**Background**

We supply hospitals with complete systems for joint replacement. Our planning station and tracking camera exist. We now need an orthopedic surgical robot arm on its own wheeled cart, which holds the reamer for hip surgery. The surgeon moves the tool by hand. The arm carries its weight and keeps it inside the planned cut.

**Goals**

- 300 carts a year.
- The tool follows the hand lightly, in position and angle, without play. At the plan's edge the arm pushes back, but yields to a strong push.
- It carries 3 kg of tooling for as long as the surgeon needs, anywhere in its reach.
- Reach from shoulder to wrist of at least 900 mm, and a swing of at least 110° to each side.
- The reamer turns at 270 rpm with up to 12 N m, under a thrust of 200 N. Its 54 mm head runs at least 25 mm out of line with the handpiece, to pass soft tissue.
- On a stop or loss of power the arm stays where it is. After a mains failure the system runs on, so that the tool can be withdrawn in order.

**Constraints**

- Cart without the arm: at most 1,200 x 750 mm over everything that stands out. Whole unit: at most 450 kg.
- Staff push it with up to 400 N. In use it must neither roll nor tip in any pose.
- Mains 230 V, 10 A, through an IEC 60320 C14 inlet; IEC 60601-1 applies.
- The handpiece is given: a nose 24 mm in diameter and 12 mm long, and a spindle that takes an 8 mm shaft with a flat.
- A tracking array is carried at the front of the cart.
- The arm works under a sterile drape. The cart is wiped with disinfectant; the reamer and its holder are washed and steamed.
- No moving gap at the shoulder may take a finger.

The designer's answer:

**What the hand and the bone ask of the arm**

Free position and angle need six axes. Two loads set their size. The first is weight: the arm and 3 kg at full stretch ask an estimated 102 N m of the shoulder's pitch (J2), counterweight included, and 40 N m of the elbow (J4). The second is the 200 N thrust. The tool's axis passes the forearm's axis at 150 mm and the reamer's head lies 28 mm further out, so the forearm's roll (J5) must hold 200 N x 0.178 m = 36 N m.

**Decisions**

1. **Axes.** J1 turns the shoulder, J2 pitches it and J3 rolls the upper arm. These three cross at one point, 1,200 mm above the floor. J4 bends the elbow, J5 rolls the forearm and J6 turns the wrist. With 420 mm to the elbow, 580 mm to the wrist and a 74 mm offset, the wrist reaches 990 mm at the elbow's straight limit of 26°. J1 swings 125° to each side.

2. **Cables instead of gears.** Planetary gears have play. Strain-wave gears have friction that the hand would feel, and would need a force sensor to hide it. Pairs of tungsten cable wound from a grooved pinion onto a larger wheel have neither fault. Hollow screws in the wheels tension them.

3. **One stage or two.** J1 has room for a 360 mm drum, so one stage from a 16 mm pinion gives 22.5:1. J2 needs 59:1, which in one stage would take an 820 mm wheel even from a 13.8 mm pinion. The other five joints therefore have two stages. J2 and J4 share one reduction pulley, with a 110 mm wheel and a 34 mm capstan. Their motors have smaller pinions, of 13.8 and 12.3 mm. With the 16 and 14 mm of J1 and J3, J2 would be about 5% and J4 about 3% over continuous torque at full stretch. Stronger motors would add weight, and J4's has only 3 mm free behind it. The price is that these cables bend round 17 times their own thickness, not 20, so their life is to be tested.

   | Joint | Ratio | Continuous, N m | Peak, N m |
   |---|---|---|---|
   | J1 | 22.5 | 43 | 86 |
   | J2 | 59 | 113 | 226 |
   | J3 | 34 | 50 | 96 |
   | J4 | 30 | 44 | 86 |
   | J5 | 33 | 20 | 40 |
   | J6 | 12 | 3.7 | 11 |

   J6 sees little weight: the 1.35 kg handpiece asks at most 1.35 x 9.81 x 0.22 = 2.9 N m, and the reamer on the other side balances part of it.

4. **A partial counterweight.** Four 15 mm steel plates behind J2, about 13 kg, take off 13 x 9.81 x 0.165 = 21 N m. To balance the other 102 N m at the same lever would take 63 kg more, which the surgeon would have to swing about J1. The J2 motor carries the rest.

5. **The joints.** Each main joint runs on a preloaded bearing pair, with a shim picked by thickness. J1 has 120 x 150 angular-contact bearings with centres 108 mm apart. The arm's bodies are aluminium 6061, because weight far out costs torque. Reduction pulleys are 7075, and pinion shafts are hardened stainless 420.

6. **A closed forearm.** The 36 N m twists the forearm. Its section is 56 x 28 mm, with 6 mm walls and floor. A 3 mm lid, bonded and screwed on, makes it a box over twenty times as stiff in twist as the open channel. The shear in the lid is 36,000 / (2 x 1,175 x 3) = 5 MPa. The price is that the lid doesn't come off for service.

7. **A reamer that goes round the tissue.** Two 25° bends, 66 mm apart, offset the head by 66 x sin 25° = 28 mm. Two universal joints carry the drive through them. At 12 N m the 8 mm rods see 119 MPa in plain shear, and their 3 mm cross pins 1,500 N a side, or 212 MPa. Rods and pins are therefore hardened. The tubes have windows for washing, and PEEK liners that stand steam.

8. **A braced frame.** The arm stands on a 20 mm steel plate on four 50 x 50 x 5 posts, with a 12 mm shear panel on each side. The panels brace it fore and aft; sideways the welded corners and the front bars do. Welding pulls the plate, so the J1 seat is bored and faced afterwards.

9. **Wheels to travel, feet to work.** Locked castors would still give on their tyres and swivels. Four hydraulic feet with 20 mm stroke lift the wheels by 8 mm. A pedal pumps them down and a second one releases them. The front castors are fixed and the rear pair steers.

10. **Covers and gaps.** Cabinet panels are 4.2 mm ABS and arm covers 3 mm PC-ABS, injection moulded. Pressure-formed sheet would need trimming along every curved seam, and these seams are only 1.4 mm wide. Pleated EPDM bellows close the elbow. At the shoulder the hood swings down 7 mm slots in a sheet guard.

11. **Power and stopping.** Mains passes an isolation transformer and a 2,200 VA battery unit, then feeds 48 V for the motors and 24 V for logic. The stop button or the computer's watchdog cuts the brakes' power, so they close, and after a short delay opens two contactors in series. A shunt regulator takes what the motors feed back when the arm is pushed.

12. **Harness.** It rises through the hollow J1, J3 and J5 spindles and loops round J2 and J4. A split grommet grips it once in each spindle, and it twists in the free length behind. The handpiece's lead hangs outside, so that it comes off with the tool.

**Making**

- Frame: laser-cut plate, sawn tube and bar, welded and coated.
- Housings, pulleys, spindles: turned. A motor housing's bearing seat and stator bore are cut in one chucking, as are a spindle's two journals.
- Cradle, yoke cheeks, arm bodies: milled from block, plate or bar.
- Pinion shafts: turned, grooved, hardened, ground on the journals.
- Panels and covers: moulded with draft, and with seams that lean where the mould must shut at a slant.
- Reamer basket: investment cast; its raked teeth are drilled.
- Bought: motors, brakes, encoders, bearings, cables, castors, feet and pump, tracking arm, electrical units, handpiece.

**Assembly and service**

1. Weld and machine the frame; fit castors, feet and pump.
2. Fit transformer and battery, then slide in both electrical racks from the rear.
3. Build motor units and reduction pulleys on the bench.
4. Fit the J1 column, its drive and the yoke; wind the cables.
5. Add the J2 drive, the cradle with J3, and the counterweight.
6. Add upper arm, elbow, forearm and wrist, threading the harness through; tension the cables.
7. Fit arm covers and bellows. Their screws go in dry, as threadlocker cracks PC-ABS.
8. Fit cabinet panels, the slotted guard, hood and shoulder shells.
9. Fit tracking arm and tool, then calibrate.

For service, the rear panel opens the way to the racks.

**Check against the brief**

- Light motion, no play, push-back: to be tested. At full stretch J1 gives 86 / 0.99 = 87 N sideways at the wrist, then yields. Joints that also carry weight have less to spare.
- 3 kg without limit: the torques suffice by the sums, the motors' heat isn't shown. With 95% efficiency in the cables, J2 gives 2.0 x 59.4 x 0.95 = 113 N m continuous against 102 at full stretch, and J4 1.55 x 30.0 x 0.95 = 44 against 40. Both loads are estimates, so each joint has a tenth to spare. The stronger brake that J5 needs adds weight to the arm, which J2's sum must then include. How warm both motors get under covers and drape has to be worked out and tested.
- Reach and swing: met, 990 mm against 900 and 125° a side against 110°.
- Reamer: offset met, 28 mm against 25; 12 N m at 270 rpm to be tested, above all in the universal joints. It takes 12 x 28.3 = 339 W, but the handpiece is rated 250 W. The buyer must say how long it can give that, or supply a stronger one.
- 200 N thrust: missed, as J5's brake is too weak; the rest is to be tested. J5 holds the bone's 36 N m by its brake (39 N m) or briefly by its motor, whose continuous torque is 20 N m. The reamer's 12 N m brings this up to √(36² + 12²) = 38 N m, and 3 kg of tooling 150 mm off the axis to 38 + 3 x 9.81 x 0.15 = 42 N m. J5 therefore needs a 2 N m brake, which holds 2 x 32.7 = 65 N m but makes the elbow heavier. It is also bigger, and behind J5's encoder the elbow's cover leaves only some 7 mm, with the harness close by. Which brake fits there, and how the leads then pass it, has to be worked out. Across a stretched arm the surgeon's hand must hold the thrust, as J1 yields at 87 N; across the forearm J4 gives 86 N m, and with the elbow bent J3 gives 96, against 200 x 0.58 = 116. Reaming upward at full stretch, J2 gives 226 N m against 102 + 200 x 0.99 = 300. Whether the hand may hold the thrust is to be asked of the buyer; otherwise all four need stronger drives. The computer stops the reamer as soon as a push carries it past the plan's edge.
- Holding on a stop: to be tested, as the arm may sink a little before the brakes grip. The safety board therefore cuts the brakes' power first and opens the contactors only when the brakes have closed, after a delay to be set from their measured closing time. A failed 48 V or 24 V supply gives no such delay; how far the arm then sinks has to be worked out. The reamer is fed through the same contactors, so the computer stops it at once; if the computer itself fails, the cutter controller is no longer enabled and stops too. Once closed, the J2 brake holds 5 x 59.4 = 297 N m against 102, and the J4 brake 3 x 30.0 = 90 against 40. Running on after a mains failure: provided, duration to be tested.
- Size: met, about 1,075 x 646 mm against 1,200 x 750, with tracking arm hanging, pedals, and castors turned outward.
- Mass: met, 390 kg against 450.
- Push of 400 N: met; 200 N x 97 mm on each leg of the 18 mm handle gives 35 MPa at its tapped feet, where aluminium 6061-T6 stands some 240.
- Rolling: met, as the wheels are 8 mm off the floor; how long the check valve holds the feet down is to be tested. Tipping: to be tested. With the mass over J1 the feet resist 390 x 9.81 x 0.135 = 520 N m toward the front, where they stand closest, against some 100 from the arm.
- Mains inlet: met, a C14. The 10 A aren't shown: the full transformer takes 2,200 / 230 = 9.6 A before losses, so the highest draw must be worked out. IEC 60601-1: to be tested.
- Handpiece and tracking array: met; the collar takes the 24 x 12 mm nose, the 8 mm input rod has the flat, and the array's arm stands at the front.
- Cleaning: to be tested. The joints have only shields and narrow gaps, so the arm relies on its drape. A seal for the drape round the tool's screw and pin at the wrist isn't in the model yet.
- Fingers: 7 mm at the hood's slot; to be tested with a probe all round.
- 300 carts a year: not shown; machining hours and the moulds' cost are to be worked out.

The model below doesn't yet have the stronger J5 brake or the drape's seal. I won't release it without them.

design.py (build123d, millimetres) builds the pieces and their assembly, and ends with product, the parts list, where each made piece names the folder of its shop programs. Its other words: bodies: what moves as one, the first standing still; joins: how the copies of a body hold; joints: a tree, each at 0 in the pose drawn; loops: pins that close a linkage; couples: gears, screws, belts and cables; rolls: how it runs on the floor; cables: drawn only; order: each copy with the way it comes from, and how far; show: about six seconds of the product at work; along: threaded on before the wire is fixed; slings: cloth or cord fast to two bodies; yearly: how many are made in a year; spec: the ratings, loads, sizes and flows of such a product; drives: what moves each axis; tools: tool points with their payload. Part 1 of 5:

FILE: design.py
"""Six-axis, cable-driven surgical arm on its cart, with the offset hip reamer."""
import functools
import math
from bisect import bisect
from contextlib import contextmanager
from types import SimpleNamespace

from build123d import *


# ================================================================ axes
J1_YAW, J2_PITCH, J3_ROLL, J4_BEND, J5_ROLL, J6_TURN = 10, 28, -8, 122, -21, -54
J1_SPAN, J2_SPAN, J3_SPAN, J4_SPAN, J5_SPAN, J6_SPAN = (-125, 125), (-10, 30), (-135, 135), (26, 126), (-135, 135), (-130, 130)
SEAM_Z, J2_Z = 1025, 1200  # turning seam of the shoulder; J2 crosses J1 and J3
UPPER_ARM, ELBOW_OFFSET, FOREARM = 420, 74, 580

# Each link's frame has y along the link and x along J2 or J4; J6 is the z of the forearm.
CART = Location()
TURRET = Rot(0, 0, J1_YAW)
CRADLE = TURRET * Pos(0, 0, J2_Z) * Rot(J2_PITCH, 0, 0)
UPPER = CRADLE * Rot(0, J3_ROLL, 0)
ELBOW = UPPER * Pos(0, UPPER_ARM, 0) * Rot(J4_BEND, 0, 0)
FORE = ELBOW * Pos(0, 0, -ELBOW_OFFSET) * Rot(0, J5_ROLL, 0)
WRIST = FORE * Pos(0, FOREARM, 0) * Rot(0, 0, J6_TURN)

# ================================================================ fits and standard parts
SLIP, TIGHT, RUN, LEAD_IN = 0.04, 0.008, 0.08, 0.5  # off a pilot (H7/g6), on a bearing journal (k5), off a shaft in a bush; chamfer
HOUSED, WIDE_SLIP, OVERRUN = 0.02, 0.2, 3  # off a bearing's seat (N7), off a pilot of over 150 mm; degrees from the end of a range to its stop
# metric thread: pitch, clearance hole, counterbore, and the head and key of the ISO 4762 screw
THREADS = {2.5: (0.45, 2.9, 5, 4.5, 2), 3: (0.5, 3.4, 6.5, 5.5, 2.5), 4: (0.7, 4.5, 8, 7, 3), 5: (0.8, 5.5, 10, 8.5, 4), 6: (1, 6.6, 11, 10, 5),
           8: (1.25, 9, 15, 13, 6), 10: (1.5, 11, 18, 16, 8), 12: (1.75, 13.5, 20, 18, 10)}
# bore, outside, width, all
BEARINGS = {"688": (8, 16, 5), "6800": (10, 19, 5), "6900": (10, 22, 6), "6001": (12, 28, 8), "6902": (15, 28, 7), "6002": (15, 32, 9), "6003": (17, 35, 10), "6804": (20, 32, 7),
            "6004": (20, 42, 12), "61806": (30, 42, 7), "71907": (35, 55, 10), "61808": (40, 52, 7), "7009": (45, 75, 16), "61818": (90, 115, 13), "71824": (120, 150, 16)}
SHIM = 1  # the ring in each joint that is picked by thickness to preload its bearings
CABLE_STOPS, LAND = {0.5: 2.4, 0.7: 3, 0.8: 3, 1: 4, 1.5: 5}, 0.2  # a drive cable, and the stop sleeve that is swaged on a pair of them; the rib between two turns
FACING = {"+z": Location(), "-z": Rot(0, 180, 0), "+x": Location(Plane.YZ), "-x": Location(Plane((0, 0, 0), (0, -1, 0), (-1, 0, 0))),
          "-y": Location(Plane.XZ), "+y": Location(Plane((0, 0, 0), (-1, 0, 0), (0, 1, 0)))}
SIDES = (1, -1)
BASE = (Align.CENTER, Align.CENTER, Align.MIN)


# ================================================================ features
def polar(radius, angle, centre=(0, 0)):
    return centre[0] + radius * math.cos(math.radians(angle)), centre[1] + radius * math.sin(math.radians(angle))


def circle(diameter, count, start=0, centre=(0, 0)):
    return [polar(diameter / 2, start + 360 * k / count, centre) for k in range(count)]


def grid(a, b, centre=(0, 0)):
    """The corners (+-a, +-b) about a centre; a pair if one of the two is 0."""
    return sorted({(centre[0] + i * a, centre[1] + j * b) for i in SIDES for j in SIDES})


def on(way, level, points=((0, 0),), frame=CART):
    """Places on a face that looks this way, at that level; points are the two other coordinates in order."""
    spot = {"x": lambda a, b: (level, a, b), "y": lambda a, b: (a, level, b), "z": lambda a, b: (a, b, level)}[way[1]]
    return [frame * Pos(*spot(*p)) * FACING[way] for p in points]


def moved(places, frame=CART, lift=0):
    return [frame * place * Pos(0, 0, lift) for place in places]


def half_section(corners, edge):
    """The face of a turned shape through (diameter, z), with its outside corners broken."""
    points = [Vector(d / 2, 0, z) for d, z in corners]
    sense = sum(a.cross(b).Y for a, b in zip(points, points[1:] + points[:1]))
    broken = []
    for a, b, c in zip(points[-1:] + points, points, points[1:] + points[:1]):
        u, v = b - a, c - b
        sharp = edge and b.X > 0 and min(u.length, v.length) > 3 * edge and abs(u.dot(v)) < 1e-9 and u.cross(v).Y * sense > 0
        broken += [b - u.normalized() * edge, b + v.normalized() * edge] if sharp else [b]
    return Face(Wire.make_polygon(broken))


def turned(*corners, edge=LEAD_IN, at=CART, mode=Mode.ADD):
    """Revolves (diameter, z) corners about z."""
    revolve(half_section(corners, edge).moved(at), Axis.Z.located(at), mode=mode)


def winding(diameter, cable, middle, turns):
    """A pair of cables in a two-start right-hand groove, with their centres on this diameter, for these turns and one and a half to spare. A neck at each end takes the tool and the cables' eyelet."""
    pitch, leads, root = round(cable + 0.1, 1), math.ceil(turns + 1.5), diameter - cable - SLIP
    row = SimpleNamespace(diameter=diameter, cable=cable, middle=middle, pitch=pitch, leads=leads, root=root, lands=round(diameter - 0.6 * cable, 1), neck=root - 0.2, eyelet=2 * pitch,
                          low=middle - leads * pitch, high=middle + leads * pitch, run_out=max(3 * pitch, CABLE_STOPS[cable] + 1.1) if cable < 1.5 else 3 * pitch)
    row.ends = [row.low - row.run_out / 2, row.high + row.run_out / 2]
    row.drum = [(row.neck, row.low), (row.lands, row.low), (row.lands, row.high), (row.neck, row.high)]
    return row


def helix(row):
    """Grooves a winding's plain drum."""
    lead, half = 2 * row.pitch, 90 * LAND / row.pitch
    corners = [polar(row.lands / 2, angle) for angle in (-half, 0, half)]
    land = Face(Wire([Edge.make_line((0, 0), corners[0]), Edge.make_three_point_arc(*corners), Edge.make_line(corners[2], (0, 0))]))
    turn = Solid.extrude_linear_with_rotation((disc(row.root) + [land, Rot(0, 0, 180) * land]).face(), (0, 0, 0), (0, 0, lead), 360)
    (first, last), flanks = turn.faces().filter_by(GeomType.PLANE).sort_by(Axis.Z), turn.faces().filter_by(GeomType.PLANE, reverse=True)
    grooved = Solid(Shell([first, *(face.moved(Pos(0, 0, k * lead)) for k in range(row.leads) for face in flanks), last.moved(Pos(0, 0, (row.leads - 1) * lead))]))
    slab(disc(row.lands + 1) - disc(row.neck), "z", row.low, row.high, Mode.SUBTRACT)
    add(grooved.moved(Pos(0, 0, row.low)) - Solid.make_cylinder(row.neck / 2 - 0.5, row.high - row.low + 2, Plane.XY.offset(row.low - 1)))


def cross_eyelets(row):
    """Each pair of cables is threaded across a solid pinion, and its stop sleeve sits in a pocket on the far side."""
    stop = CABLE_STOPS[row.cable]
    eyelet(row.eyelet, row.neck, on("+y", row.neck / 2, [(0, z) for z in row.ends]))
    drill(stop + 0.1, stop, on("-y", -row.neck / 2, [(0, z) for z in row.ends]), blind=True)


def sink(places, *corners):
    """Cuts a hole of these (diameter, depth) corners at each place, against its z."""
    cutter = Solid.revolve(half_section([(0, 0), *((d, -depth) for d, depth in corners), (0, -corners[-1][1])][:None if corners[-1][0] else -1], 0), 360, Axis.Z)
    add([cutter.moved(place) for place in places], mode=Mode.SUBTRACT)


def drill(diameter, depth, places, blind=False):
    sink(places, (diameter, 0), (diameter, depth), *([(0, depth + 0.3 * diameter)] if blind else []))


def tap(size, depth, places, through=False):
    """Tapped holes; a blind one is drilled three pitches deeper."""
    pitch = THREADS[size][0]
    core, deep = round(size - pitch + 0.001, 2), depth + 3 * pitch
    sink(places, (size, 0), (size, depth), *([] if through else [(core, depth), (core, deep), (0, deep + 0.3 * core)]))


def clear(size, depth, places, head=0):
    """Clearance holes, counterbored by head."""
    _, hole, bore, *_ = THREADS[size]
    sink(places, *([(bore, 0), (bore, head), (hole, head)] if head else [(hole, 0)]), (hole, depth))


def seat(diameter, depth, places):
    """A bored seat with its lead-in."""
    sink(places, (diameter + 2 * LEAD_IN, 0), (diameter, LEAD_IN), (diameter, depth))


def eyelet(diameter, depth, places):
    """A cable's hole with a countersunk mouth."""
    sink(places, (diameter + 2 * LEAD_IN, 0), (diameter, LEAD_IN), (diameter, depth))


def outline(*corners):
    """A face through (a, b) or (a, b, radius) corners."""
    face = Face(Wire.make_polygon([Vector(c[0], c[1]) for c in corners]))
    for c in (c for c in corners if len(c) > 2):
        face = face.fillet_2d(c[2], [face.vertices().sort_by_distance((c[0], c[1], 0))[0]])
    return face if face.normal_at().Z > 0 else -face


def hull(*discs):
    """The face that a band encloses round (a, b, radius) discs, given anticlockwise."""
    ends = []
    for (a, b, r), (c, d, s) in zip(discs, discs[1:] + discs[:1]):
        angle = math.degrees(math.atan2(d - b, c - a) - math.acos((r - s) / math.hypot(c - a, d - b)))
        ends.append((angle, polar(r, angle, (a, b)), polar(s, angle, (c, d))))
    edges = []
    for (a, b, r), (first, _, start), (last, end, onward) in zip(discs, ends[-1:] + ends, ends):
        if r:
            edges.append(Edge.make_three_point_arc(start, polar(r, first + (last - first) % 360 / 2, (a, b)), end))
        edges.append(Edge.make_line(end, onward))
    return Face(Wire(edges))


def slab(face, axis, start, end, mode=Mode.ADD):
    """Extrudes a face along an axis; its coordinates are the two other ones in order."""
    plane, sign = {"x": (Plane.YZ, 1), "y": (Plane.XZ, -1), "z": (Plane.XY, 1)}[axis]
    extrude(face.moved(Location(plane.offset(sign * start))), abs(end - start), dir=plane.z_dir * math.copysign(1, sign * (end - start)), mode=mode)


def oblong(a0, a1, b0, b1, radius=0):
    return outline(*((a, b, radius)[:3 if radius else 2] for a, b in ((a0, b0), (a1, b0), (a1, b1), (a0, b1))))


def disc(diameter, centre=(0, 0)):
    return Face(Wire.make_circle(diameter / 2)).moved(Pos(*centre))


def folded(corners, thickness, radius):
    """The section of a bent sheet whose middle runs through these corners."""
    points, faces = [Vector(*c) for c in corners], []
    ways = [(b - a).normalized() for a, b in zip(points, points[1:])]
    for side in SIDES:
        faces.append([(*tuple(p + Vector(0, 0, side).cross(u + v) * (thickness / 2 / (1 + u.dot(v))))[:2], *([radius + thickness * (side * u.cross(v).Z < 0)] if u is not v else []))
                      for p, u, v in zip(points, ways[:1] + ways, ways + ways[-1:])])
    return outline(*faces[0], *reversed(faces[1]))


def make_cap_screw(size, length):
    _, _, _, head, key = THREADS[size]
    tip = min(0.12 * size, 0.6)
    with BuildPart() as screw:
        turned((0, -length), (size - 2 * tip, -length), (size, tip - length), (size, 0), (head, 0), (head, 0.9 * size), (head - 0.2 * size, size), (0, size), edge=0)
        with BuildSketch(Plane.XY.offset(size)):
            RegularPolygon(key / 2, 6, major_radius=False)
        extrude(amount=-0.55 * size, mode=Mode.SUBTRACT)
    return screw.part


def make_tapping_screw(length):
    with BuildPart() as screw:
        turned((0, -length), (0.6, -length), (2.9, 2.3 - length), (2.9, 0), (5.5, 0), (5.5, 1.4), (3.6, 2.4), (0, 2.4), edge=0)
    return screw.part


def make_pin(diameter, length):
    with BuildPart() as pin:
        turned((0, 0), (diameter, 0), (diameter, length), (0, length), edge=min(diameter / 10, 0.6))
    return pin.part


def make_hard_pin(diameter, length):
    return make_pin(diameter + 2 * TIGHT, length)


def bearing_seat(name):
    _, outside, width = BEARINGS[name]
    return outside - (HOUSED if outside > 25 else HOUSED / 2), width


def race(name):
    """Outside of a bearing's inner ring: the largest shoulder that may touch it."""
    bore, outside, _ = BEARINGS[name]
    return round(bore + 0.32 * (outside - bore), 1)


def make_shim(name):
    return make_washer(BEARINGS[name][0] + 0.1, int(race(name)), SHIM)


def make_inner_ring(name):
    bore, _, width = BEARINGS[name]
    with BuildPart() as ring:
        turned((bore, 0), (race(name), 0), (race(name), width), (bore, width), edge=0.3)
    return ring.part


def make_outer_ring(name):
    _, outside, width = BEARINGS[name]
    with BuildPart() as ring:
        turned((race(name) + 0.5, 0), (outside, 0), (outside, width), (race(name) + 0.5, width), edge=0.3)
    return ring.part


# ================================================================ motor units, all
# Along z: the mounting face at 0, the pinion in front of it, and behind it stator, end cap, brake and encoder.
MOTOR_LIP, ENCODER_FOOT = 1.5, 4  # in front of the front bearing; what the encoder's screws clamp


def motor_size(**sizes):
    m = SimpleNamespace(**sizes)
    m.wall = -MOTOR_LIP - BEARINGS[m.front][2]  # inside of the front wall
    m.stator_z = m.wall - 3 - m.stator[1]
    m.lead_z = m.stator_z - m.lead / 2 - 0.5
    m.case_z = m.stator_z - m.lead - 4
    m.rear_z = m.case_z + 2.5  # the end cap's spigot, and the rear bearing in it
    m.cap_z = m.rear_z - BEARINGS[m.rear][2] - 2
    m.brake_z = m.cap_z - m.brake[1]
    m.end_z = m.brake_z - m.encoder[1]
    m.rotor_z = m.stator_z + (m.stator[1] - m.rotor[1]) / 2
    m.flat = m.tail / 2 - 0.8
    m.mount_holes = circle(m.mount[1], 4, 45)
    m.cap_holes = circle((m.stator[0] + m.case) / 2, 3, 60)
    m.encoder_holes = circle(m.encoder[0] - 7, 2, 90)
    return m


# stator, rotor, brake, encoder: diameter, length; mount: thread, circle, length; torques in N m, the peak at the amplifier's limit
LARGE = motor_size(name="Large", stator=(76, 44), rotor=(44, 32), case=92, pilot=34, front="6004", rear="6002", seat=24, tail=12, pinion=16, cable=0.8, plate=12,
                   mount=(6, 62, 16), cap_screw=(4, 20), flange=4, brake=(72, 24), encoder=(44, 12), lead=7, rated=2.0, peak=4.0, amps=14, holds=5, grams=(620, 190, 480, 45))
MEDIUM = motor_size(name="Medium", stator=(68, 32), rotor=(42, 24), case=82, pilot=30, front="6003", rear="6001", seat=20, tail=10, pinion=14, cable=0.7, plate=12,
                    mount=(5, 46, 16), cap_screw=(3, 20), flange=4, brake=(56, 20), encoder=(40, 11), lead=6, rated=1.55, peak=3.0, amps=10, holds=3, grams=(370, 150, 290, 25))
SMALL = motor_size(name="Small", stator=(38, 22), rotor=(22, 16), case=48, pilot=19, front="6900", rear="688", seat=12, tail=6, pinion=9, cable=0.5, plate=6,
                   mount=(3, 29, 8), cap_screw=(2.5, 12), flange=3, brake=(36, 15), encoder=(26, 8), lead=4, rated=0.32, peak=0.95, amps=6, holds=1.2, grams=(80, 25, 80, 10))
LONG = motor_size(**{**vars(SMALL), "name": "Long", "stator": (38, 42), "rotor": (22, 36), "rated": 0.65, "peak": 1.3, "amps": 8, "grams": (165, 55)})  # with the small motor's cap, brake and encoder
MOTORS = (LARGE, MEDIUM, SMALL, LONG)
SOCKET_WALL, SOCKET_OUT = 1, 5  # of a motor's socket; how far it stands out


def motor_housing(m):
    lip, outside, room = round(race(m.front) + 1.5), bearing_seat(m.front)[0], m.stator[0] - 2
    with BuildPart() as housing:
        turned((lip, 3), (m.pilot - SLIP, 3), (m.pilot - SLIP, 0), (m.case, 0), (m.case, m.case_z), (m.stator[0], m.case_z), (m.stator[0], m.wall - 3), (room, m.wall - 3),
               (room, m.wall), (outside, m.wall), (outside, -MOTOR_LIP), (lip, -MOTOR_LIP), edge=0.3)
        tap(m.mount[0], -m.wall, on("+z", 0, m.mount_holes), through=True)
        tap(m.cap_screw[0], 2.5 * m.cap_screw[0] + 2, on("-z", m.case_z, m.cap_holes))
        drill(m.lead + 2 * SOCKET_WALL, (m.case - m.stator[0]) / 2 + 1, on("+x", m.case / 2, [(0, m.lead_z)]))  # the motor's socket
    return housing.part


def make_motor_socket(m):
    """The stator's tails are soldered to its back, and it is potted in the housing."""
    neck, deep, bore = m.lead + 2 * SOCKET_WALL - SLIP, (m.case - m.stator[0]) / 2 - 0.5, m.lead + 0.2
    with BuildPart() as socket:
        turned((0, -deep), (neck, -deep), (neck, 0), (neck + 2, 0), (neck + 2, SOCKET_OUT), (bore, SOCKET_OUT), (bore, 1 - deep), (0, 1 - deep), edge=0.3)
        slab(oblong(-0.6, 0.6, 0, bore / 2 + 0.8), "z", 0, SOCKET_OUT, Mode.SUBTRACT)  # keyway
    return socket.part


def motor_cap(m):
    lip, outside, floor = round(race(m.rear) + 1.5), bearing_seat(m.rear)[0], m.cap_z + 2
    with BuildPart() as cap:
        turned((lip, m.cap_z), (m.case, m.cap_z), (m.case, m.case_z), (m.stator[0] - SLIP, m.case_z), (m.stator[0] - SLIP, m.rear_z), (outside, m.rear_z), (outside, floor), (lip, floor), edge=0.3)
        clear(m.cap_screw[0], m.case_z - m.cap_z, on("-z", m.cap_z, m.cap_holes))
    return cap.part


def pinion(m, middle, turns, diameter=None):
    return m, winding(diameter or m.pinion, m.cable, middle, turns)


def motor_shaft(m, row):
    """The shaft is its own pinion."""
    front, rear, collar = BEARINGS[m.front][0] + TIGHT, BEARINGS[m.rear][0] + TIGHT, int(race(m.front) * 2) / 2
    shoulder, top, tip = int(race(m.rear)), m.rotor_z + m.rotor[1], row.high + row.run_out + 0.7
    with BuildPart() as shaft:
        turned((0, m.end_z + 2), (m.tail - SLIP, m.end_z + 2), (m.tail - SLIP, m.cap_z + 1), (rear, m.cap_z + 1), (rear, m.rear_z), (shoulder, m.rear_z), (shoulder, m.rotor_z - 1),
               (m.seat - SLIP, m.rotor_z - 1), (m.seat - SLIP, top), (collar, top), (collar, m.wall), (front, m.wall), (front, 2), (row.lands, 2),
               (row.lands, row.low - row.run_out), (row.neck, row.low - row.run_out), *row.drum, (row.neck, tip), (0, tip), edge=0.3)
        slab(oblong(m.flat - SLIP / 2, m.tail, -m.tail, m.tail), "z", m.end_z, m.cap_z, Mode.SUBTRACT)  # drives the brake's hub and the code disc
        cross_eyelets(row)
        helix(row)
    return shaft.part


def make_stator(m):
    with BuildPart() as stator:
        outside, bore, z0, z1 = m.stator[0] - SLIP, m.rotor[0] + 1.2, m.stator_z, m.stator_z + m.stator[1]
        turned((bore, z0 + 2), (bore + 3, z0), (outside - 3, z0), (outside, z0 + 2), (outside, z1), (bore, z1))
    return stator.part


def make_rotor(m):
    with BuildPart() as rotor:
        turned((m.seat, m.rotor_z), (m.rotor[0], m.rotor_z), (m.rotor[0], m.rotor_z + m.rotor[1]), (m.seat, m.rotor_z + m.rotor[1]), edge=0.3)
    return rotor.part


def make_brake(m):
    with BuildPart() as brake:
        turned((m.tail + 5, m.cap_z), (m.case, m.cap_z), (m.case, m.cap_z - m.flange), (m.brake[0], m.cap_z - m.flange), (m.brake[0], m.brake_z), (m.tail + 5, m.brake_z))
        slab(oblong(-3, 3, m.brake_z + 2, m.brake_z + 8), "x", m.brake[0] / 2 - 1, m.brake[0] / 2 + 3)  # keyed socket
        clear(m.cap_screw[0], m.flange, on("+z", m.cap_z, m.cap_holes))
        tap(2.5, 6, on("-z", m.brake_z, m.encoder_holes))
    return brake.part


def flatted_bore(m):
    return disc(m.tail) - oblong(m.flat, m.tail, -m.tail, m.tail)


def make_brake_hub(m):
    with BuildPart() as hub:
        slab(disc(m.tail + 4) - flatted_bore(m), "z", m.brake_z + 2, m.cap_z - 1)
    return hub.part


def make_motor_encoder(m):
    with BuildPart() as encoder:
        turned((0, m.end_z), (m.encoder[0], m.end_z), (m.encoder[0], m.brake_z), (m.tail + 6, m.brake_z), (m.tail + 6, m.end_z + 1), (0, m.end_z + 1), edge=0.3)
        slab(oblong(-3, 3, m.end_z + 1, m.end_z + 6), "x", m.encoder[0] / 2 - 1, m.encoder[0] / 2 + 3)  # keyed socket
        clear(2.5, m.encoder[1], on("-z", m.end_z, m.encoder_holes), m.encoder[1] - ENCODER_FOOT)
    return encoder.part


def make_code_disc(m):
    with BuildPart() as code:
        slab(disc(m.tail + 5) - flatted_bore(m), "z", m.end_z + 2, m.brake_z - 1)
    return code.part


def make_large_motor_housing():
    return motor_housing(LARGE)


def make_medium_motor_housing():
    return motor_housing(MEDIUM)


def make_small_motor_housing():
    return motor_housing(SMALL)


def make_long_motor_housing():
    return motor_housing(LONG)


def make_large_motor_cap():
    return motor_cap(LARGE)


def make_medium_motor_cap():
    return motor_cap(MEDIUM)


def make_small_motor_cap():
    return motor_cap(SMALL)


def motor_holes(m, place):
    """Pilot and screw holes in the plate that carries a motor."""
    drill(m.pilot, m.plate, moved([place], lift=m.plate))
    clear(m.mount[0], m.plate, on("+z", m.plate, m.mount_holes, place), m.mount[0] + 0.2)


# ================================================================ the cables' ends on the wheels, all
# Each pair of cables leaves the rim over a horn, runs along a chord through a lug, and ends in a stop sleeve behind a hollow screw, which is backed out to tension it.
# A rim is so wide that the wound cables stay on the land between its two notches.
HORN, WAY_CUTTER = 10, 4  # a horn's radius in cable diameters
# the screw: length, head across and high, bore, how far it stands out; its lug's length; its axis under the rim and under the face; room round its axis, which takes a nut driver
ADJUSTERS = {4: SimpleNamespace(size=4, length=9, head=(4, 2.5), bore=1.8, out=2, lug=6, inset=4.5, sunk=3.2, room=3.3),
             6: SimpleNamespace(size=6, length=14, head=(5.5, 4), bore=3.2, out=3, lug=10, inset=5.5, sunk=4.5, room=4.5)}


def cable_ends(wheel, cable, faces, pinion, wrap):
    """One end in each face of a wheel. pinion: its direction in the middle of the range; wrap: degrees from there to each horn."""
    a, horn = ADJUSTERS[4 if cable < 1 else 6], HORN * cable
    axis = wheel / 2 - a.inset
    high = axis - cable / 2 - horn
    angle = math.degrees(math.asin(high / (wheel / 2 - horn)))
    frames = [Pos(0, 0, z) * Rot(0, 0, pinion) * Rot(flip, 0, 0) * Rot(0, 0, wrap - angle) for z, flip in zip(faces, (180, 0))]
    return SimpleNamespace(wheel=wheel, adjuster=a, horn=horn, angle=angle, floor=axis - a.room, depth=a.sunk + a.room, frames=frames,
                           lugs=[on("-x", -a.lug / 2, [(axis, -a.sunk)], frame)[0] for frame in frames])


def cable_way(ends):
    """The two notches beside a lug: over the horn, and round the screw's head."""
    half, floor, rim, r = ends.adjuster.lug / 2, ends.floor, ends.wheel / 2, WAY_CUTTER / 2
    spoke = [(y / math.tan(math.radians(ends.angle)), y) for y in (floor, rim + 2 * r)]
    over = (outline((half, rim + 2 * r), (half, floor, r), *spoke) - disc(2 * ends.horn + SLIP, polar(rim - ends.horn, ends.angle))).face()
    far = -math.sqrt(rim * rim - floor * floor) - r
    return [over.fillet_2d(r, over.vertices().group_by(Axis.Y)[0].sort_by(Axis.X)[-1:]), outline((-half, floor, r), (-half, rim + 2 * r), (far, rim + 2 * r), (far, floor))]


def cable_ways(ends):
    for frame in ends.frames:
        for notch in cable_way(ends):
            extrude(notch.moved(frame), ends.depth, dir=-frame.z_axis.direction, mode=Mode.SUBTRACT)
    tap(ends.adjuster.size, ends.adjuster.lug + 1, moved(ends.lugs, lift=0.5), through=True)


def make_cable_adjuster(size):
    a = ADJUSTERS[size]
    with BuildPart() as screw:
        turned((0, -a.length), (size, -a.length), (size, 0), (0, 0), edge=0)
        with BuildSketch():
            RegularPolygon(a.head[0] / 2, 6, major_radius=False, rotation=30)
        extrude(amount=a.head[1])
        drill(a.bore, a.length + a.head[1], on("+z", a.head[1]))
    return screw.part


# ================================================================ reduction pulleys, on an axle that stands on the plate at z = 0
WASHERS = {4: (4.3, 12, 1), 5: (5.3, 15, 1.2), 6: (6.4, 18, 1.6), 8: (8.4, 24, 2)}  # ISO 7093


def reduction_size(**sizes):
    r = SimpleNamespace(**sizes)
    r.low, *_, r.high = sorted(r.wheel_z + r.capstan_z)
    r.row, r.ends = winding(r.capstan, r.cable, r.track, r.turns), cable_ends(r.wheel, r.first_cable, r.wheel_z, 0, r.wrap)
    return r


# track, eyelets: the middle and the ends of the second cables; turns: from stop to stop; first, top: the bearings' outer faces; foot: diameter, height; screw and keeper (under and on top of the axle): thread, length, washer
REDUCTION = reduction_size(name="Reduction", wheel=110, wheel_z=(1, 18), first_cable=0.8, wrap=245, capstan=34, capstan_z=(18, 40.5), track=28, eyelets=(20.6, 37.6), turns=1, cable=1.5,
                           bearing="6902", first=7, top=35, foot=(30, 6), stub=12, plate=12, screw=(8, 16, 8), keeper=(5, 10, 6))
J3_REDUCTION = reduction_size(**{**vars(REDUCTION), "name": "J3 reduction", "wheel_z": (1, 45), "wrap": 650, "capstan_z": (45, 73.5), "track": 58, "eyelets": (47.5, 70.6), "turns": 3.3,
                                 "first": 37, "top": 68, "foot": (32, 36)})
WRIST_REDUCTION = reduction_size(name="Wrist reduction", wheel=40, wheel_z=(22.5, 43), first_cable=0.5, wrap=435, capstan=24, capstan_z=(7, 22.5), track=15, eyelets=(9.3, 20.1), turns=2,
                                 cable=0.8, bearing="6800", first=12, top=37.5, foot=(20, 6.5), stub=8, plate=6, screw=(5, 12, 5), keeper=(4, 8, 4))


def reduction_pulley(r):
    """The second cables are threaded through the capstan's wall from inside, where their stop sleeves stay."""
    (outside, width), row, (z0, z1) = bearing_seat(r.bearing), r.row, r.wheel_z
    mouth, waist = round(outside) + 0.5, round(outside) - 2
    wheel, capstan = [(r.wheel, z0), (r.wheel, z1)], [(row.neck, r.capstan_z[0]), *row.drum, (row.neck, r.capstan_z[1])]
    above = [(mouth, r.high), (mouth, r.top)] if r.high > r.top else []
    below = r.foot[0] + 2 if r.low < r.foot[1] else mouth
    with BuildPart() as pulley:
        turned(*(wheel + capstan if z0 == r.low else capstan + wheel), *above, (outside, r.top), (outside, r.top - width), (waist, r.top - width), (waist, r.first + width),
               (outside, r.first + width), (outside, r.first), (below, r.first), (below, r.low), edge=0.3)
        if r.wheel > 100:
            drill(20, z1 - z0, on("-z", z0, circle(66, 6)))
        cable_ways(r.ends)
        eyelet(row.eyelet, (row.neck - waist) / 2 + 0.5, on("+y", row.neck / 2, [(0, z) for z in r.eyelets]))
        helix(row)
    return pulley.part


def make_reduction_pulley():
    return reduction_pulley(REDUCTION)


def make_j3_reduction_pulley():
    return reduction_pulley(J3_REDUCTION)


def make_wrist_reduction_pulley():
    return reduction_pulley(WRIST_REDUCTION)


def axle(r):
    """Its foot is drawn hard onto the plate, and takes the cables' moment."""
    journal, shoulder, (foot, high), low = BEARINGS[r.bearing][0] + TIGHT, int(race(r.bearing)), r.foot, 0.5 - r.plate
    with BuildPart() as pin:
        turned((0, low), (r.stub - SLIP, low), (r.stub - SLIP, 0), (foot, 0), (foot, high), (shoulder, high), (shoulder, r.first), (journal, r.first), (journal, r.top), (0, r.top), edge=0.3)
        tap(*r.screw[:2], on("-z", low))
        tap(*r.keeper[:2], on("+z", r.top))
    return pin.part


def spacer(bore, outside, length):
    with BuildPart() as ring:
        turned((bore, 0), (outside, 0), (outside, length), (bore, length), edge=0.3)
    return ring.part


def make_reduction_axle():
    return axle(REDUCTION)


def make_j3_reduction_axle():
    return axle(J3_REDUCTION)


def make_wrist_reduction_axle():
    return axle(WRIST_REDUCTION)


def make_drive_cable(wheel, pinion, distance, cable):
    """A cable round a plain wheel at the origin and a grooved pinion on x."""
    big, small = ((diameter + cable + SLIP) / 2 for diameter in (wheel, pinion))
    path = hull((0, 0, big), (distance, 0, small)).outer_wire()
    with BuildPart() as loop:
        with BuildSketch(Plane(path @ 0, z_dir=path % 0)):
            Circle(cable / 2)
        sweep(path=path)
    return loop.part


# ================================================================ joint encoders and stops, all
RING, HEAD, HEAD_SCREWS = (4, 6), (36, 14, 9), grid(13, 0)  # scale ring: wall, width; read head: length, depth, height
BUFFER = (16, 10)


def head_radius(bore):
    return bore / 2 + RING[0] + 0.5 + HEAD[1] / 2


def make_scale_ring(bore):
    return spacer(bore, bore + 2 * RING[0], RING[1])


def make_read_head():
    with BuildPart() as head:
        Box(*HEAD, align=BASE)
        fillet(head.edges().filter_by(Axis.Z), 2)
        clear(3, HEAD[2], on("+z", HEAD[2], HEAD_SCREWS), 3.5)
    return head.part


def make_stop_buffer():
    with BuildPart() as buffer:
        turned((0, -10), (8, -10), (8, 0), (BUFFER[0], 0), (BUFFER[0], BUFFER[1]), (0, BUFFER[1]))
        with BuildSketch(Plane.XY.offset(BUFFER[1])):
            RegularPolygon(2.5, 6, major_radius=False)
        extrude(amount=-5, mode=Mode.SUBTRACT)
    return buffer.part


def stop_angles(span, pin, radius, widths):
    """Where the two stops stand that a pin at this angle meets beyond the range."""
    beyond = OVERRUN + math.degrees(2 * math.asin(widths / 4 / radius))
    return pin + span[0] - beyond, pin + span[1] + beyond


# ================================================================ J1, in the cart's frame
PLATE_Z, PLATE = 880, 20  # top and thickness of the arm plate
J1_PILOT, J1_FLANGE, J1_FOOT = 200, (260, 14), 770
J1_FACING, J1_SEAT_Z = J1_FLANGE[0] + 4, PLATE_Z - 1  # the flange's seat, which is faced after welding
J1_BOLTS, J1_DOWELS = circle(230, 8, 22.5), circle(230, 2)
J1_DRUM, DRUM_Z, DRUM_WEB = 360, (896, 936), 20
SPINDLE_FLANGE, SPINDLE_BORE, SPINDLE_BOLTS = (160, 12), 90, circle(138, 8, 22.5)
J1_CLAMP, J1_CLAMP_BOLTS = (142, 12), circle(105, 6)
J1_MOTOR, J1_PLATE_BOLTS = (0, 197), grid(62, 28, (0, 197))
J1_MOTOR_AT = Pos(*J1_MOTOR, PLATE_Z) * Rot(0, 0, 90)
J1_STOP_R = 148
J1_STOPS = [polar(J1_STOP_R, a) for a in stop_angles(J1_SPAN, -90, J1_STOP_R, BUFFER[0] + 10)]
J1_HEAD = on("-z", J1_FOOT, [(0, -head_radius(J1_CLAMP[0]))])[0]
J1_ENDS = cable_ends(J1_DRUM, LARGE.cable, DRUM_Z, 90, 165)


def make_j1_housing():
    outside, width = bearing_seat("71824")
    top = PLATE_Z + J1_FLANGE[1]
    with BuildPart() as housing:
        turned((outside, J1_FOOT), (180, J1_FOOT), (180, PLATE_Z - PLATE), (J1_PILOT - WIDE_SLIP, PLATE_Z - PLATE), (J1_PILOT - WIDE_SLIP, J1_SEAT_Z), (J1_FLANGE[0], J1_SEAT_Z), (J1_FLANGE[0], top),
               (outside, top), (outside, top - width), (outside - 8, top - width), (outside - 8, J1_FOOT + width), (outside, J1_FOOT + width), edge=1)
        clear(10, top - J1_SEAT_Z, on("+z", top, J1_BOLTS))
        drill(8.1, top - J1_SEAT_Z, on("+z", top, J1_DOWELS))
        tap(3, 8, on("+z", 0, HEAD_SCREWS, J1_HEAD))
    return housing.part


def make_j1_spindle():
    journal, shoulder, top = BEARINGS["71824"][0] + TIGHT, int(race("71824")), DRUM_Z[0] + SPINDLE_FLANGE[1]
    with BuildPart() as spindle:
        turned((SPINDLE_BORE, J1_FOOT + 3), (journal, J1_FOOT + 3), (journal, DRUM_Z[0] - 2), (shoulder, DRUM_Z[0] - 2), (shoulder, DRUM_Z[0]),
               (SPINDLE_FLANGE[0] - WIDE_SLIP, DRUM_Z[0]), (SPINDLE_FLANGE[0] - WIDE_SLIP, top), (SPINDLE_BORE, top), edge=1)
        tap(8, SPINDLE_FLANGE[1], on("+z", top, SPINDLE_BOLTS), through=True)
        tap(6, 14, on("-z", J1_FOOT + 3, J1_CLAMP_BOLTS))
    return spindle.part


def make_j1_clamp_ring():
    """Preloads the angular-contact pair through its shim, and carries the scale."""
    bore, foot = BEARINGS["71824"][0] - SLIP, J1_FOOT - J1_CLAMP[1]
    with BuildPart() as ring:
        turned((SPINDLE_BORE, foot), (J1_CLAMP[0] - SLIP, foot), (J1_CLAMP[0] - SLIP, J1_FOOT - SHIM), (bore, J1_FOOT - SHIM), (bore, J1_FOOT + 3), (SPINDLE_BORE, J1_FOOT + 3))
        clear(6, J1_CLAMP[1] + 3, on("-z", foot, J1_CLAMP_BOLTS))
    return ring.part


def make_j1_motor_plate():
    with BuildPart() as plate:
        slab(oblong(-76, 76, J1_MOTOR[1] - 42, J1_MOTOR[1] + 42, 12), "z", PLATE_Z, PLATE_Z + LARGE.plate)
        motor_holes(LARGE, J1_MOTOR_AT)
        clear(6, LARGE.plate, on("+z", PLATE_Z + LARGE.plate, J1_PLATE_BOLTS), 6.5)
    return plate.part


# ================================================================ J2, in the turret's frame
CHEEK_X, CHEEK_FOOT, CHEEK_R = (128, 152), 85, 52
CHEEK_BOLTS, CHEEK_DOWELS, SHELL_POSTS = (-55, 0, 55), (-28, 28), grid(45, 0, (0, 1110))
CHEEK_MID = sum(CHEEK_X) / 2
CRADLE_HALF, CRADLE_Y = 80, (-45, 85)
TRUNNION_PILOT, TRUNNION_BOLTS, TRUNNION_HEAD = 8, circle(22, 4, 45), 70
J2_PULLEY, J2_PULLEY_Z, J2_PULLEY_BOLTS, J2_DOWEL = 250, (14, 30), circle(84, 4, 45), (0, -42)
J2_PLATE_X = CRADLE_HALF + sum(J2_PULLEY_Z) / 2 - REDUCTION.track  # the drive bracket's face
J2_IDLER, J2_MOTOR = (0, J2_Z - 152), (85, 988)
J2_FOOT, J2_FOOT_BOLTS = 10, [(J2_PLATE_X + 14, -64), (J2_PLATE_X + 14, 118)]
J2_MOTOR_AT = on("+x", J2_PLATE_X - LARGE.plate, [J2_MOTOR])[0] * Rot(0, 0, 180)
J2_STOP_R, J2_PIN = 112, -100
J2_STOPS = [polar(J2_STOP_R, a, (0, J2_Z)) for a in stop_angles(J2_SPAN, J2_PIN, J2_STOP_R, BUFFER[0] + 10)]
J2_HEAD = on("-x", -CHEEK_X[1], [(0, J2_Z - head_radius(TRUNNION_HEAD))])[0]
J2_ENDS = cable_ends(J2_PULLEY, REDUCTION.cable, J2_PULLEY_Z, -90 - sum(J2_SPAN) / 2, 85)
HOOD_SCREWS = [polar(62, angle) for angle in (16, 69, 122)]
BOARD_HOLES, BOARD_POST = grid(24, 0), 8
TURRET_BOARD = Pos(-20, -112, DRUM_Z[1])
# Two guards keep fingers from the drives under the upper arm: sheet, bend radius, and the (y, z) corners of their sections.
GUARD, GUARD_BEND = 2, 3
SCREEN = [(222, 1052), (CHEEK_FOOT + GUARD / 2, 1052), (CHEEK_FOOT + GUARD / 2, 1098), (137, 1158), (137, 1268)]
SCREEN_LIP, SCREEN_SCREW, SCREEN_SLOT = 1094, 1074, (114.5, 121.5, 1084)  # the slot that the hood swings down is too narrow for a finger: its two edges, and its foot
SCREEN_WING = [(195, 1062, 10), (211, 1080, 10), (211, 1170, 20), (178, 1228, 60), (130, SCREEN[-1][1], 2), (SCREEN_SLOT[1], SCREEN[-1][1], 2), (*SCREEN_SLOT[1:], 3)]
SCREEN_PRONG = [(*SCREEN_SLOT[::2], 3), (SCREEN_SLOT[0], 1156, 60), (112, 1178, 60), (106, 1212, 60), (98, 1236, 4), (83, 1236, 4), (83, SCREEN_LIP, 2)]
APRON = [(30, -CRADLE_HALF - GUARD / 2), (99, -CRADLE_HALF - GUARD / 2), polar(128, -64), polar(128, -88)]
APRON_HALF, APRON_SCREWS = 74, grid(60, 0, (0, 40))


def make_turntable():
    """The J1 drum: the cables run on its rim, and the yoke stands on it."""
    low, top = DRUM_Z
    with BuildPart() as table:
        slab(disc(J1_DRUM), "z", low, top)
        slab(disc(J1_DRUM - 30) - disc(SPINDLE_FLANGE[0] + 16), "z", low, top - DRUM_WEB, Mode.SUBTRACT)
        seat(SPINDLE_FLANGE[0], SPINDLE_FLANGE[1], on("-z", low))
        drill(SPINDLE_BORE, top - low, on("+z", top))
        clear(8, top - low - SPINDLE_FLANGE[1], on("+z", top, SPINDLE_BOLTS), 10)
        clear(8, DRUM_WEB, on("+z", top, [(s * CHEEK_MID, y) for s in SIDES for y in CHEEK_BOLTS]))
        drill(6, 10, on("+z", top, [(s * CHEEK_MID, y) for s in SIDES for y in CHEEK_DOWELS]), blind=True)
        drill(10, DRUM_WEB, on("+z", top, [(0, -J1_STOP_R)]))
        tap(6, DRUM_WEB, on("+z", top, J2_FOOT_BOLTS), through=True)
        cable_ways(J1_ENDS)
        tap(3, 8, on("+z", 0, BOARD_HOLES, TURRET_BOARD))
    return table.part


def yoke_cheek(side):
    inner, outer = (side * x for x in CHEEK_X)
    out, back = ("+x", "-x")[::side]
    outside, width = bearing_seat("7009")
    with BuildPart() as cheek:
        slab(hull((-CHEEK_FOOT, DRUM_Z[1], 0), (CHEEK_FOOT, DRUM_Z[1], 0), (CHEEK_FOOT - 20, J2_Z - 60, 20), (0, J2_Z, CHEEK_R), (20 - CHEEK_FOOT, J2_Z - 60, 20)), "x", inner, outer)
        slab(oblong(-55, 55, 980, 1085, 20), "x", inner, outer, Mode.SUBTRACT)
        seat(outside, width, on(out, outer, [(0, J2_Z)]))
        drill(round(outside) - 7, CHEEK_X[1] - CHEEK_X[0], on(out, outer, [(0, J2_Z)]))
        drill(10, 15, on(out, outer, SHELL_POSTS), blind=True)
        tap(8, 18, on("-z", DRUM_Z[1], [(side * CHEEK_MID, y) for y in CHEEK_BOLTS]))
        drill(6.05, 12, on("-z", DRUM_Z[1], [(side * CHEEK_MID, y) for y in CHEEK_DOWELS]), blind=True)
        tap(5, 10, on("+y", CHEEK_FOOT, [(side * CHEEK_MID, SCREEN_SCREW)]))
        if side > 0:
            tap(8, 12, on(back, inner, J2_STOPS))
        else:
            tap(3, 8, on("+z", 0, HEAD_SCREWS, J2_HEAD))
    return cheek.part


def make_right_yoke_cheek():
    return yoke_cheek(1)


def make_left_yoke_cheek():
    return yoke_cheek(-1)


def make_j2_drive_bracket():
    back, foot = J2_PLATE_X - LARGE.plate, DRUM_Z[1]
    with BuildPart() as bracket:
        slab(hull((-78, foot, 0), (132, foot, 0), (*J2_MOTOR, 47), (*J2_IDLER, 20), (-68, foot + J2_FOOT + 4, 10)), "x", back, J2_PLATE_X)
        slab(oblong(-78, 132, foot, foot + J2_FOOT), "x", J2_PLATE_X, J2_PLATE_X + 26)
        motor_holes(LARGE, J2_MOTOR_AT)
        drill(REDUCTION.stub, LARGE.plate, on("+x", J2_PLATE_X, [J2_IDLER]))
        clear(6, J2_FOOT, on("+z", foot + J2_FOOT, J2_FOOT_BOLTS))
    return bracket.part


def make_trunnion():
    """Along z from the floor of its pilot in the cradle; its head preloads the bearing through a shim."""
    journal, length = BEARINGS["7009"][0], CHEEK_X[1] - CRADLE_HALF + TRUNNION_PILOT
    with BuildPart() as trunnion:
        turned((0, 0), (journal - SLIP / 2, 0), (journal - SLIP / 2, length - 18), (journal + TIGHT, length - 17), (journal + TIGHT, length + SHIM),
               (TRUNNION_HEAD - SLIP, length + SHIM), (TRUNNION_HEAD - SLIP, length + 9), (35, length + 9), (35, 30), (0, 30))
        clear(6, 30, on("+z", 30, TRUNNION_BOLTS))
    return trunnion.part


def make_j2_pulley():
    hub, top = J2_PULLEY_Z
    with BuildPart() as pulley:
        turned((45, 0), (110, 0), (110, hub), (J2_PULLEY, hub), (J2_PULLEY, top), (45, top))
        clear(8, top, on("+z", top, J2_PULLEY_BOLTS), 10)
        drill(40, top - hub, on("+z", top, circle(180, 8, 60)[1:]))
        tap(4, 10, on("+z", top, HOOD_SCREWS))
        drill(10.05, top, on("+z", top, [J2_DOWEL]))
        drill(10, top - hub, on("+z", top, [polar(J2_STOP_R, J2_PIN)]))
        cable_ways(J2_ENDS)
    return pulley.part


def make_shoulder_screen():
    """Floors the shells' slot, and reaches up on both sides of the upper arm; the hood swings down between its prongs and its wings."""
    radius, floor = SCREEN[0]
    right = [(SCREEN_WING[0][0], floor - GUARD), *SCREEN_WING, *SCREEN_PRONG]
    with BuildPart() as screen:
        slab(folded(SCREEN, GUARD, GUARD_BEND), "x", -radius, radius)
        slab(outline(*right, *((-c[0], *c[1:]) for c in reversed(right))), "y", 0, radius + 1, Mode.INTERSECT)
        slab(disc(4 * radius) - disc(2 * radius - 1), "z", floor - GUARD, floor + GUARD, Mode.SUBTRACT)
        clear(5, GUARD, on("+y", CHEEK_FOOT + GUARD, grid(CHEEK_MID, 0, (0, SCREEN_SCREW))))
    return screen.part


def make_cradle_apron():
    """Swings with the cradle, close inside the screen's lip."""
    with BuildPart() as apron:
        slab(folded(APRON, GUARD, GUARD_BEND), "x", -APRON_HALF, APRON_HALF)
        clear(5, GUARD, on("-z", -CRADLE_HALF - GUARD, APRON_SCREWS))
        (a, b), (c, d) = APRON[2:]
        for x, y in APRON_SCREWS:  # for the key
            drill(10, 2 * GUARD, [Location(Plane((x, y, b + (d - b) * (y - a) / (c - a)), z_dir=(0, b - d, c - a))) * Pos(0, 0, GUARD)])
    return apron.part


# ================================================================ J3, in the cradle's frame
J3_BORE, J3_FLANGE, J3_HUB, J3_DRUM = 66, (136, 12), 96, 144
J3_FACE = CRADLE_Y[0] - MEDIUM.plate  # front of the drive plate
J3_RIM = [J3_FACE - J3_REDUCTION.track + side * 11 for side in SIDES]
J3_DRUM_BOLTS, J3_DOWEL, J3_BOLT_SEAT = circle(78, 6), (0, 39), 40
J3_IDLER = (14, 109)
MOTOR_TO_IDLER = 68  # at J3 and J4
J3_MOTOR = polar(MOTOR_TO_IDLER, 143, J3_IDLER)
J3_MOTOR_AT = on("-y", CRADLE_Y[0], [J3_MOTOR])[0] * Rot(0, 0, -90)
J3_PLATE_BOLTS, J3_PLATE_DOWELS, WEIGHT_BOLTS = grid(70, 0, (0, -28)), grid(70, 0), grid(63, 62)
J3_STOP_R, J3_PIN_DEPTH = 77, 16.5
J3_STOPS = [polar(J3_STOP_R, a) for a in stop_angles(J3_SPAN, -90, J3_STOP_R, BUFFER[0] + 8)]
J3_HEAD = on("-y", J3_FACE, [(0, -head_radius(J3_HUB))])[0]
J3_ENDS = cable_ends(J3_DRUM, REDUCTION.cable, [CRADLE_Y[0] - y for y in J3_RIM], 83, 210)
WEIGHT, WEIGHTS, WEIGHT_Y, WEIGHT_SINK = 15, 4, -137, 10.5  # thickness, count, the back of the counterweight, and the counterbores in its front plate
CRADLE_BOARD = on("+z", CRADLE_HALF, [(38, 50)])[0]
ROOT_Y, ROOT_BOLTS, ROOT_DOWELS = CRADLE_Y[1] + 2 + J3_FLANGE[1], grid(15, 57), grid(0, 51, (29, 0))
J3_PIN = on("-y", -J3_FLANGE[0] / 2, [(0, ROOT_Y - J3_FLANGE[1] / 2)])


def make_cradle():
    front, rear = CRADLE_Y
    outside, width = bearing_seat("61818")
    with BuildPart() as cradle:
        slab(oblong(-CRADLE_HALF, CRADLE_HALF, -CRADLE_HALF, CRADLE_HALF, 8), "y", front, rear)
        drill(round(outside) - 7, rear - front, on("+y", rear))
        seat(outside, width, on("-y", front) + on("+y", rear))
        for way, x in (("+x", CRADLE_HALF), ("-x", -CRADLE_HALF)):
            seat(BEARINGS["7009"][0], TRUNNION_PILOT, on(way, x))
            tap(6, 12, on("+z", -TRUNNION_PILOT, TRUNNION_BOLTS, on(way, x)[0]))
        tap(8, 13, on("+x", CRADLE_HALF, J2_PULLEY_BOLTS))
        tap(4, 10, on("-x", -CRADLE_HALF, HOOD_SCREWS))
        drill(10, 13, on("+x", CRADLE_HALF, [J2_DOWEL]), blind=True)
        tap(8, 12, on("+y", rear, J3_STOPS))
        tap(5, 10, on("-z", -CRADLE_HALF, APRON_SCREWS))
        tap(10, 22, on("-y", front, WEIGHT_BOLTS))
        tap(6, 14, on("-y", front, J3_PLATE_BOLTS))
        drill(6, 8, on("-y", front, J3_PLATE_DOWELS), blind=True)
        tap(3, 8, on("+z", 0, BOARD_HOLES, CRADLE_BOARD))
    return cradle.part


def make_j3_drive_plate():
    """Also keeps the front J3 bearing in its seat."""
    corner = CRADLE_HALF - 10
    with BuildPart() as plate:
        slab(hull((-corner, -corner, 10), (corner, -corner, 10), (corner, corner, 10), (*J3_MOTOR, MEDIUM.case / 2)), "y", CRADLE_Y[0], J3_FACE)
        drill(104, MEDIUM.plate, on("-y", J3_FACE))
        motor_holes(MEDIUM, J3_MOTOR_AT)
        drill(REDUCTION.stub, MEDIUM.plate, on("-y", J3_FACE, [J3_IDLER]))
        clear(10, MEDIUM.plate, on("-y", J3_FACE, WEIGHT_BOLTS))
        clear(6, MEDIUM.plate, on("-y", J3_FACE, J3_PLATE_BOLTS), 6.5)
        drill(6.05, MEDIUM.plate, on("-y", J3_FACE, J3_PLATE_DOWELS))
        tap(3, MEDIUM.plate, on("+z", 0, HEAD_SCREWS, J3_HEAD), through=True)
    return plate.part

def make_j3_spindle():
    """Along z, which is the link's y."""
    journal, shoulder, (front, rear) = BEARINGS["61818"][0] + TIGHT, int(race("61818")), CRADLE_Y
    with BuildPart() as spindle:
        turned((J3_BORE, front + 3), (journal, front + 3), (journal, rear), (shoulder, rear), (shoulder, rear + 2), (J3_FLANGE[0], rear + 2), (J3_FLANGE[0], ROOT_Y), (J3_BORE, ROOT_Y))
        tap(8, J3_FLANGE[1], on("+z", ROOT_Y, ROOT_BOLTS), through=True)
        drill(6, J3_FLANGE[1], on("+z", ROOT_Y, [(-x, z) for x, z in ROOT_DOWELS]))
        tap(6, 14, on("-z", front + 3, J3_DRUM_BOLTS))
        drill(6, 10, on("-z", front + 3, [J3_DOWEL]), blind=True)
        drill(8, J3_PIN_DEPTH + 0.5, J3_PIN, blind=True)
    return spindle.part


def make_j3_drum():
    """Along z from the front bearing, which its hub preloads through a shim."""
    pilot, (rim, top) = BEARINGS["61818"][0] - SLIP, (CRADLE_Y[0] - y for y in J3_RIM)
    with BuildPart() as drum:
        turned((J3_BORE - 4, -3), (pilot, -3), (pilot, SHIM), (J3_HUB - SLIP, SHIM), (J3_HUB - SLIP, rim), (J3_DRUM, rim), (J3_DRUM, top), (J3_BORE - 4, top))
        clear(6, top + 3, on("+z", top, J3_DRUM_BOLTS), top - J3_BOLT_SEAT)
        drill(6.05, 12, on("-z", -3, [J3_DOWEL]), blind=True)
        cable_ways(J3_ENDS)
    return drum.part


def make_weight_post():
    return spacer(THREADS[10][1], 17, J3_FACE - WEIGHT_Y)


def counterweight(half, low, high, corner, head=0):
    """The harness leaves the J3 spindle through the slot."""
    with BuildPart() as weight:
        slab(outline((-half, low, 16), (-25, low, 3), (-25, 25, 20), (25, 25, 20), (25, low, 3), (half, low, 16), (half, high, corner), (-half, high, corner)), "z", 0, WEIGHT)
        clear(10, WEIGHT, on("+z", WEIGHT, WEIGHT_BOLTS), head)
    return weight.part


def make_counterweight():
    return counterweight(91, -97, 108, 32)


def make_front_counterweight():
    return counterweight(74, -97, 88, 28, WEIGHT_SINK)


# ================================================================ J4, in the upper arm's frame
BEAM_X, BEAM_HALF, ROOT_HALF, ROOT_THICK, BOSS_R = (-26, 36), 47, 44, 16, 38
J4_IDLER = (283, 0)
J4_MOTOR = (J4_IDLER[0] - MOTOR_TO_IDLER, 0)
J4_MOTOR_AT = on("+x", BEAM_X[1] - MEDIUM.plate, [J4_MOTOR])[0] * Rot(0, 0, 180)
FORK_X, SHAFT_HEAD, SCALE_HUB = (38, 52), 4, 48
FORK_BORES, SHAFT_PILOT = (int(race("71907")), 58), 3  # for the pulley's spigot, and for the shaft's head, which the scale ring passes
J4_PULLEY, J4_PULLEY_Z, J4_PULLEY_BOLTS, J4_DOWEL, J4_SHAFT_BOLTS = 112, (4, 20), circle(58, 4, 45), (29, 0), circle(24, 3, 90)
J4_HEAD = on("-x", BEAM_X[0], [(UPPER_ARM - head_radius(SCALE_HUB), 0)])[0] * Rot(0, 0, 90)
J4_PINION = 180 - sum(J4_SPAN) / 2
J4_ENDS = cable_ends(J4_PULLEY, REDUCTION.cable, J4_PULLEY_Z, J4_PINION, 185)
J4_STOP_R, EAR_R = 48, 54  # the buffer on the upper arm runs in a notch between two ears of the fork
J4_STOP = on("+x", BEAM_X[1], [(UPPER_ARM - J4_STOP_R, 0)])
UPPER_COVER_SCREWS = grid(0, 34, (152, 0))
UPPER_BOARD = on("-x", BEAM_X[1] - MEDIUM.plate, [(322, 0)])[0] * Rot(0, 0, 90)


def make_upper_arm():
    left, right = BEAM_X
    outside, width = bearing_seat("71907")
    root, floor, ear, rim = ROOT_Y + ROOT_THICK, right - MEDIUM.plate, 66, BEAM_HALF - 5
    with BuildPart() as arm:
        edge = [(ROOT_Y, ear), (root, ear, 3), (root, ROOT_HALF, 6), (150, ROOT_HALF, 40), (180, BEAM_HALF, 40), (330, BEAM_HALF, 20), polar(BOSS_R, 85, (UPPER_ARM, 0))]
        slab(outline(*edge, *((c[0], -c[1], *c[2:]) for c in reversed(edge))) + disc(2 * BOSS_R, (UPPER_ARM, 0)), "x", left, right)
        slab(outline((ROOT_Y, -22), (168, -22, 4), (168, -rim, 12), (348, -rim, 12), (348, rim, 12), (168, rim, 12), (168, 22, 4), (ROOT_Y, 22)), "x", left, floor, Mode.SUBTRACT)
        drill(round(outside) - 6, right - left, on("+x", right, [(UPPER_ARM, 0)]))
        seat(outside, width, on("+x", right, [(UPPER_ARM, 0)]) + on("-x", left, [(UPPER_ARM, 0)]))
        motor_holes(MEDIUM, J4_MOTOR_AT)
        drill(REDUCTION.stub, MEDIUM.plate, on("+x", right, [J4_IDLER]))
        clear(8, ROOT_THICK, on("+y", root, ROOT_BOLTS))
        drill(6.05, 10, on("-y", ROOT_Y, ROOT_DOWELS), blind=True)
        tap(4, 10, on("+x", right, UPPER_COVER_SCREWS) + on("-x", left, UPPER_COVER_SCREWS))
        tap(3, 8, on("+z", 0, HEAD_SCREWS, J4_HEAD) + on("+z", 0, BOARD_HOLES, UPPER_BOARD))
        tap(8, 12, J4_STOP)
    return arm.part


def make_elbow_shaft():
    """Along z, which is the link's x. It carries the scale; the pulley's screws draw it home, and so preload the bearings between its shim and the pulley's spigot."""
    journal, head, (left, right), start = BEARINGS["71907"][0] + TIGHT, FORK_BORES[1] + 2 * TIGHT, BEAM_X, -FORK_X[1] - SHAFT_HEAD
    with BuildPart() as shaft:
        turned((0, start), (head, start), (head, -FORK_X[0]), (SCALE_HUB - SLIP, -FORK_X[0]), (SCALE_HUB - SLIP, left - SHIM), (journal, left - SHIM), (journal, right + SHAFT_PILOT), (0, right + SHAFT_PILOT))
        tap(5, 12, on("+z", right + SHAFT_PILOT, J4_SHAFT_BOLTS))
        tap(5, 14, on("-z", start))
    return shaft.part


def make_j4_pulley():
    """Along z from the fork's cheek, through which its spigot reaches the bearing."""
    (hub, top), tip, recess, spigot = J4_PULLEY_Z, BEAM_X[1] - FORK_X[1], BEARINGS["71907"][0] + SLIP, FORK_BORES[0] - SLIP / 2
    with BuildPart() as pulley:
        turned((0, tip + SHAFT_PILOT), (recess, tip + SHAFT_PILOT), (recess, tip), (spigot, tip), (spigot, 0), (2 * BOSS_R, 0), (2 * BOSS_R, hub), (J4_PULLEY, hub), (J4_PULLEY, top), (0, top))
        clear(6, top, on("+z", top, J4_PULLEY_BOLTS), 7)
        clear(5, top - tip - SHAFT_PILOT, on("+z", top, J4_SHAFT_BOLTS), 6)
        drill(6.05, top, on("+z", top, [J4_DOWEL]))
        drill(12, top - hub, on("+z", top, [polar(46, J4_PINION + angle) for angle in (-75, -25, 25, 75)]))
        tap(5, 14, on("+z", top))
        cable_ways(J4_ENDS)
    return pulley.part


# ================================================================ J5, in the elbow's frame
J5_AXIS = (0, -ELBOW_OFFSET)
J5_Y, J5_HALF, BLOCK_Y = (-10, 105), 31, 70  # the two bearings' faces, half the housing, the front of the fork's bridge
FORK_FLOOR = 0.5  # above the housing
J5_DRUM, J5_BORE, J5_CLAMP, J5_CLAMP_BOLTS = 100, 26, 8, circle(33, 4, 45)
J5_LOW = -J5_HALF - ELBOW_OFFSET  # the housing's underside
J5_LEAN, J5_WEB, J5_SEAT_Y = 8, 11, 102  # the capstan stands so many degrees aside of straight below the axis; the web that carries it, and the front of its bearing
J5_IDLER, J5_MOTOR = polar(61, -90 - J5_LEAN, J5_AXIS), (24, J5_LOW - SMALL.case / 2 - 0.5)
J5_PLATE_Y, J5_PLATE_BOLTS, J5_PLATE_DOWELS = 55, grid(45, 0, (0, J5_LOW - 6)), grid(45, 0, (0, J5_LOW - 15))  # the motor plate's face, which lies on two lugs
J5_MOTOR_AT, J5_IDLER_AT = on("+y", J5_PLATE_Y - SMALL.plate, [J5_MOTOR])[0], on("+y", J5_PLATE_Y, [J5_IDLER])[0]
J5_HEAD = on("-y", J5_Y[0], [(-head_radius(SCALE_HUB), -ELBOW_OFFSET)])[0] * Rot(0, 0, 90)
J5_STOP, J5_RIM = polar(44, 90 + J5_LEAN), 16  # the pin meets the capstan's web; the drum's width
FORE_ROOT_Y, FORE_BOLTS, FORE_DOWELS = J5_Y[1] + 2 + J5_RIM, [(-29, -6), (29, -6), (-24, 20), (24, 20)], grid(30, 0, (0, 8))
J5_WHEEL, J5_WHEEL_Z, J5_WHEEL_SEAT, J5_WHEEL_PIN, J5_CAPSTAN, J5_CABLE = 52, (1, 38), 12, (9, 0), 18, 1
J5_COLLAR, J5_RECESS = 35, 25  # the wheel's seat on its shaft, and the recess by which its rim reaches over the collar
J5_TURNS = (J5_SPAN[1] - J5_SPAN[0] + 2 * OVERRUN) / 360 * (J5_DRUM + J5_CABLE) / J5_CAPSTAN
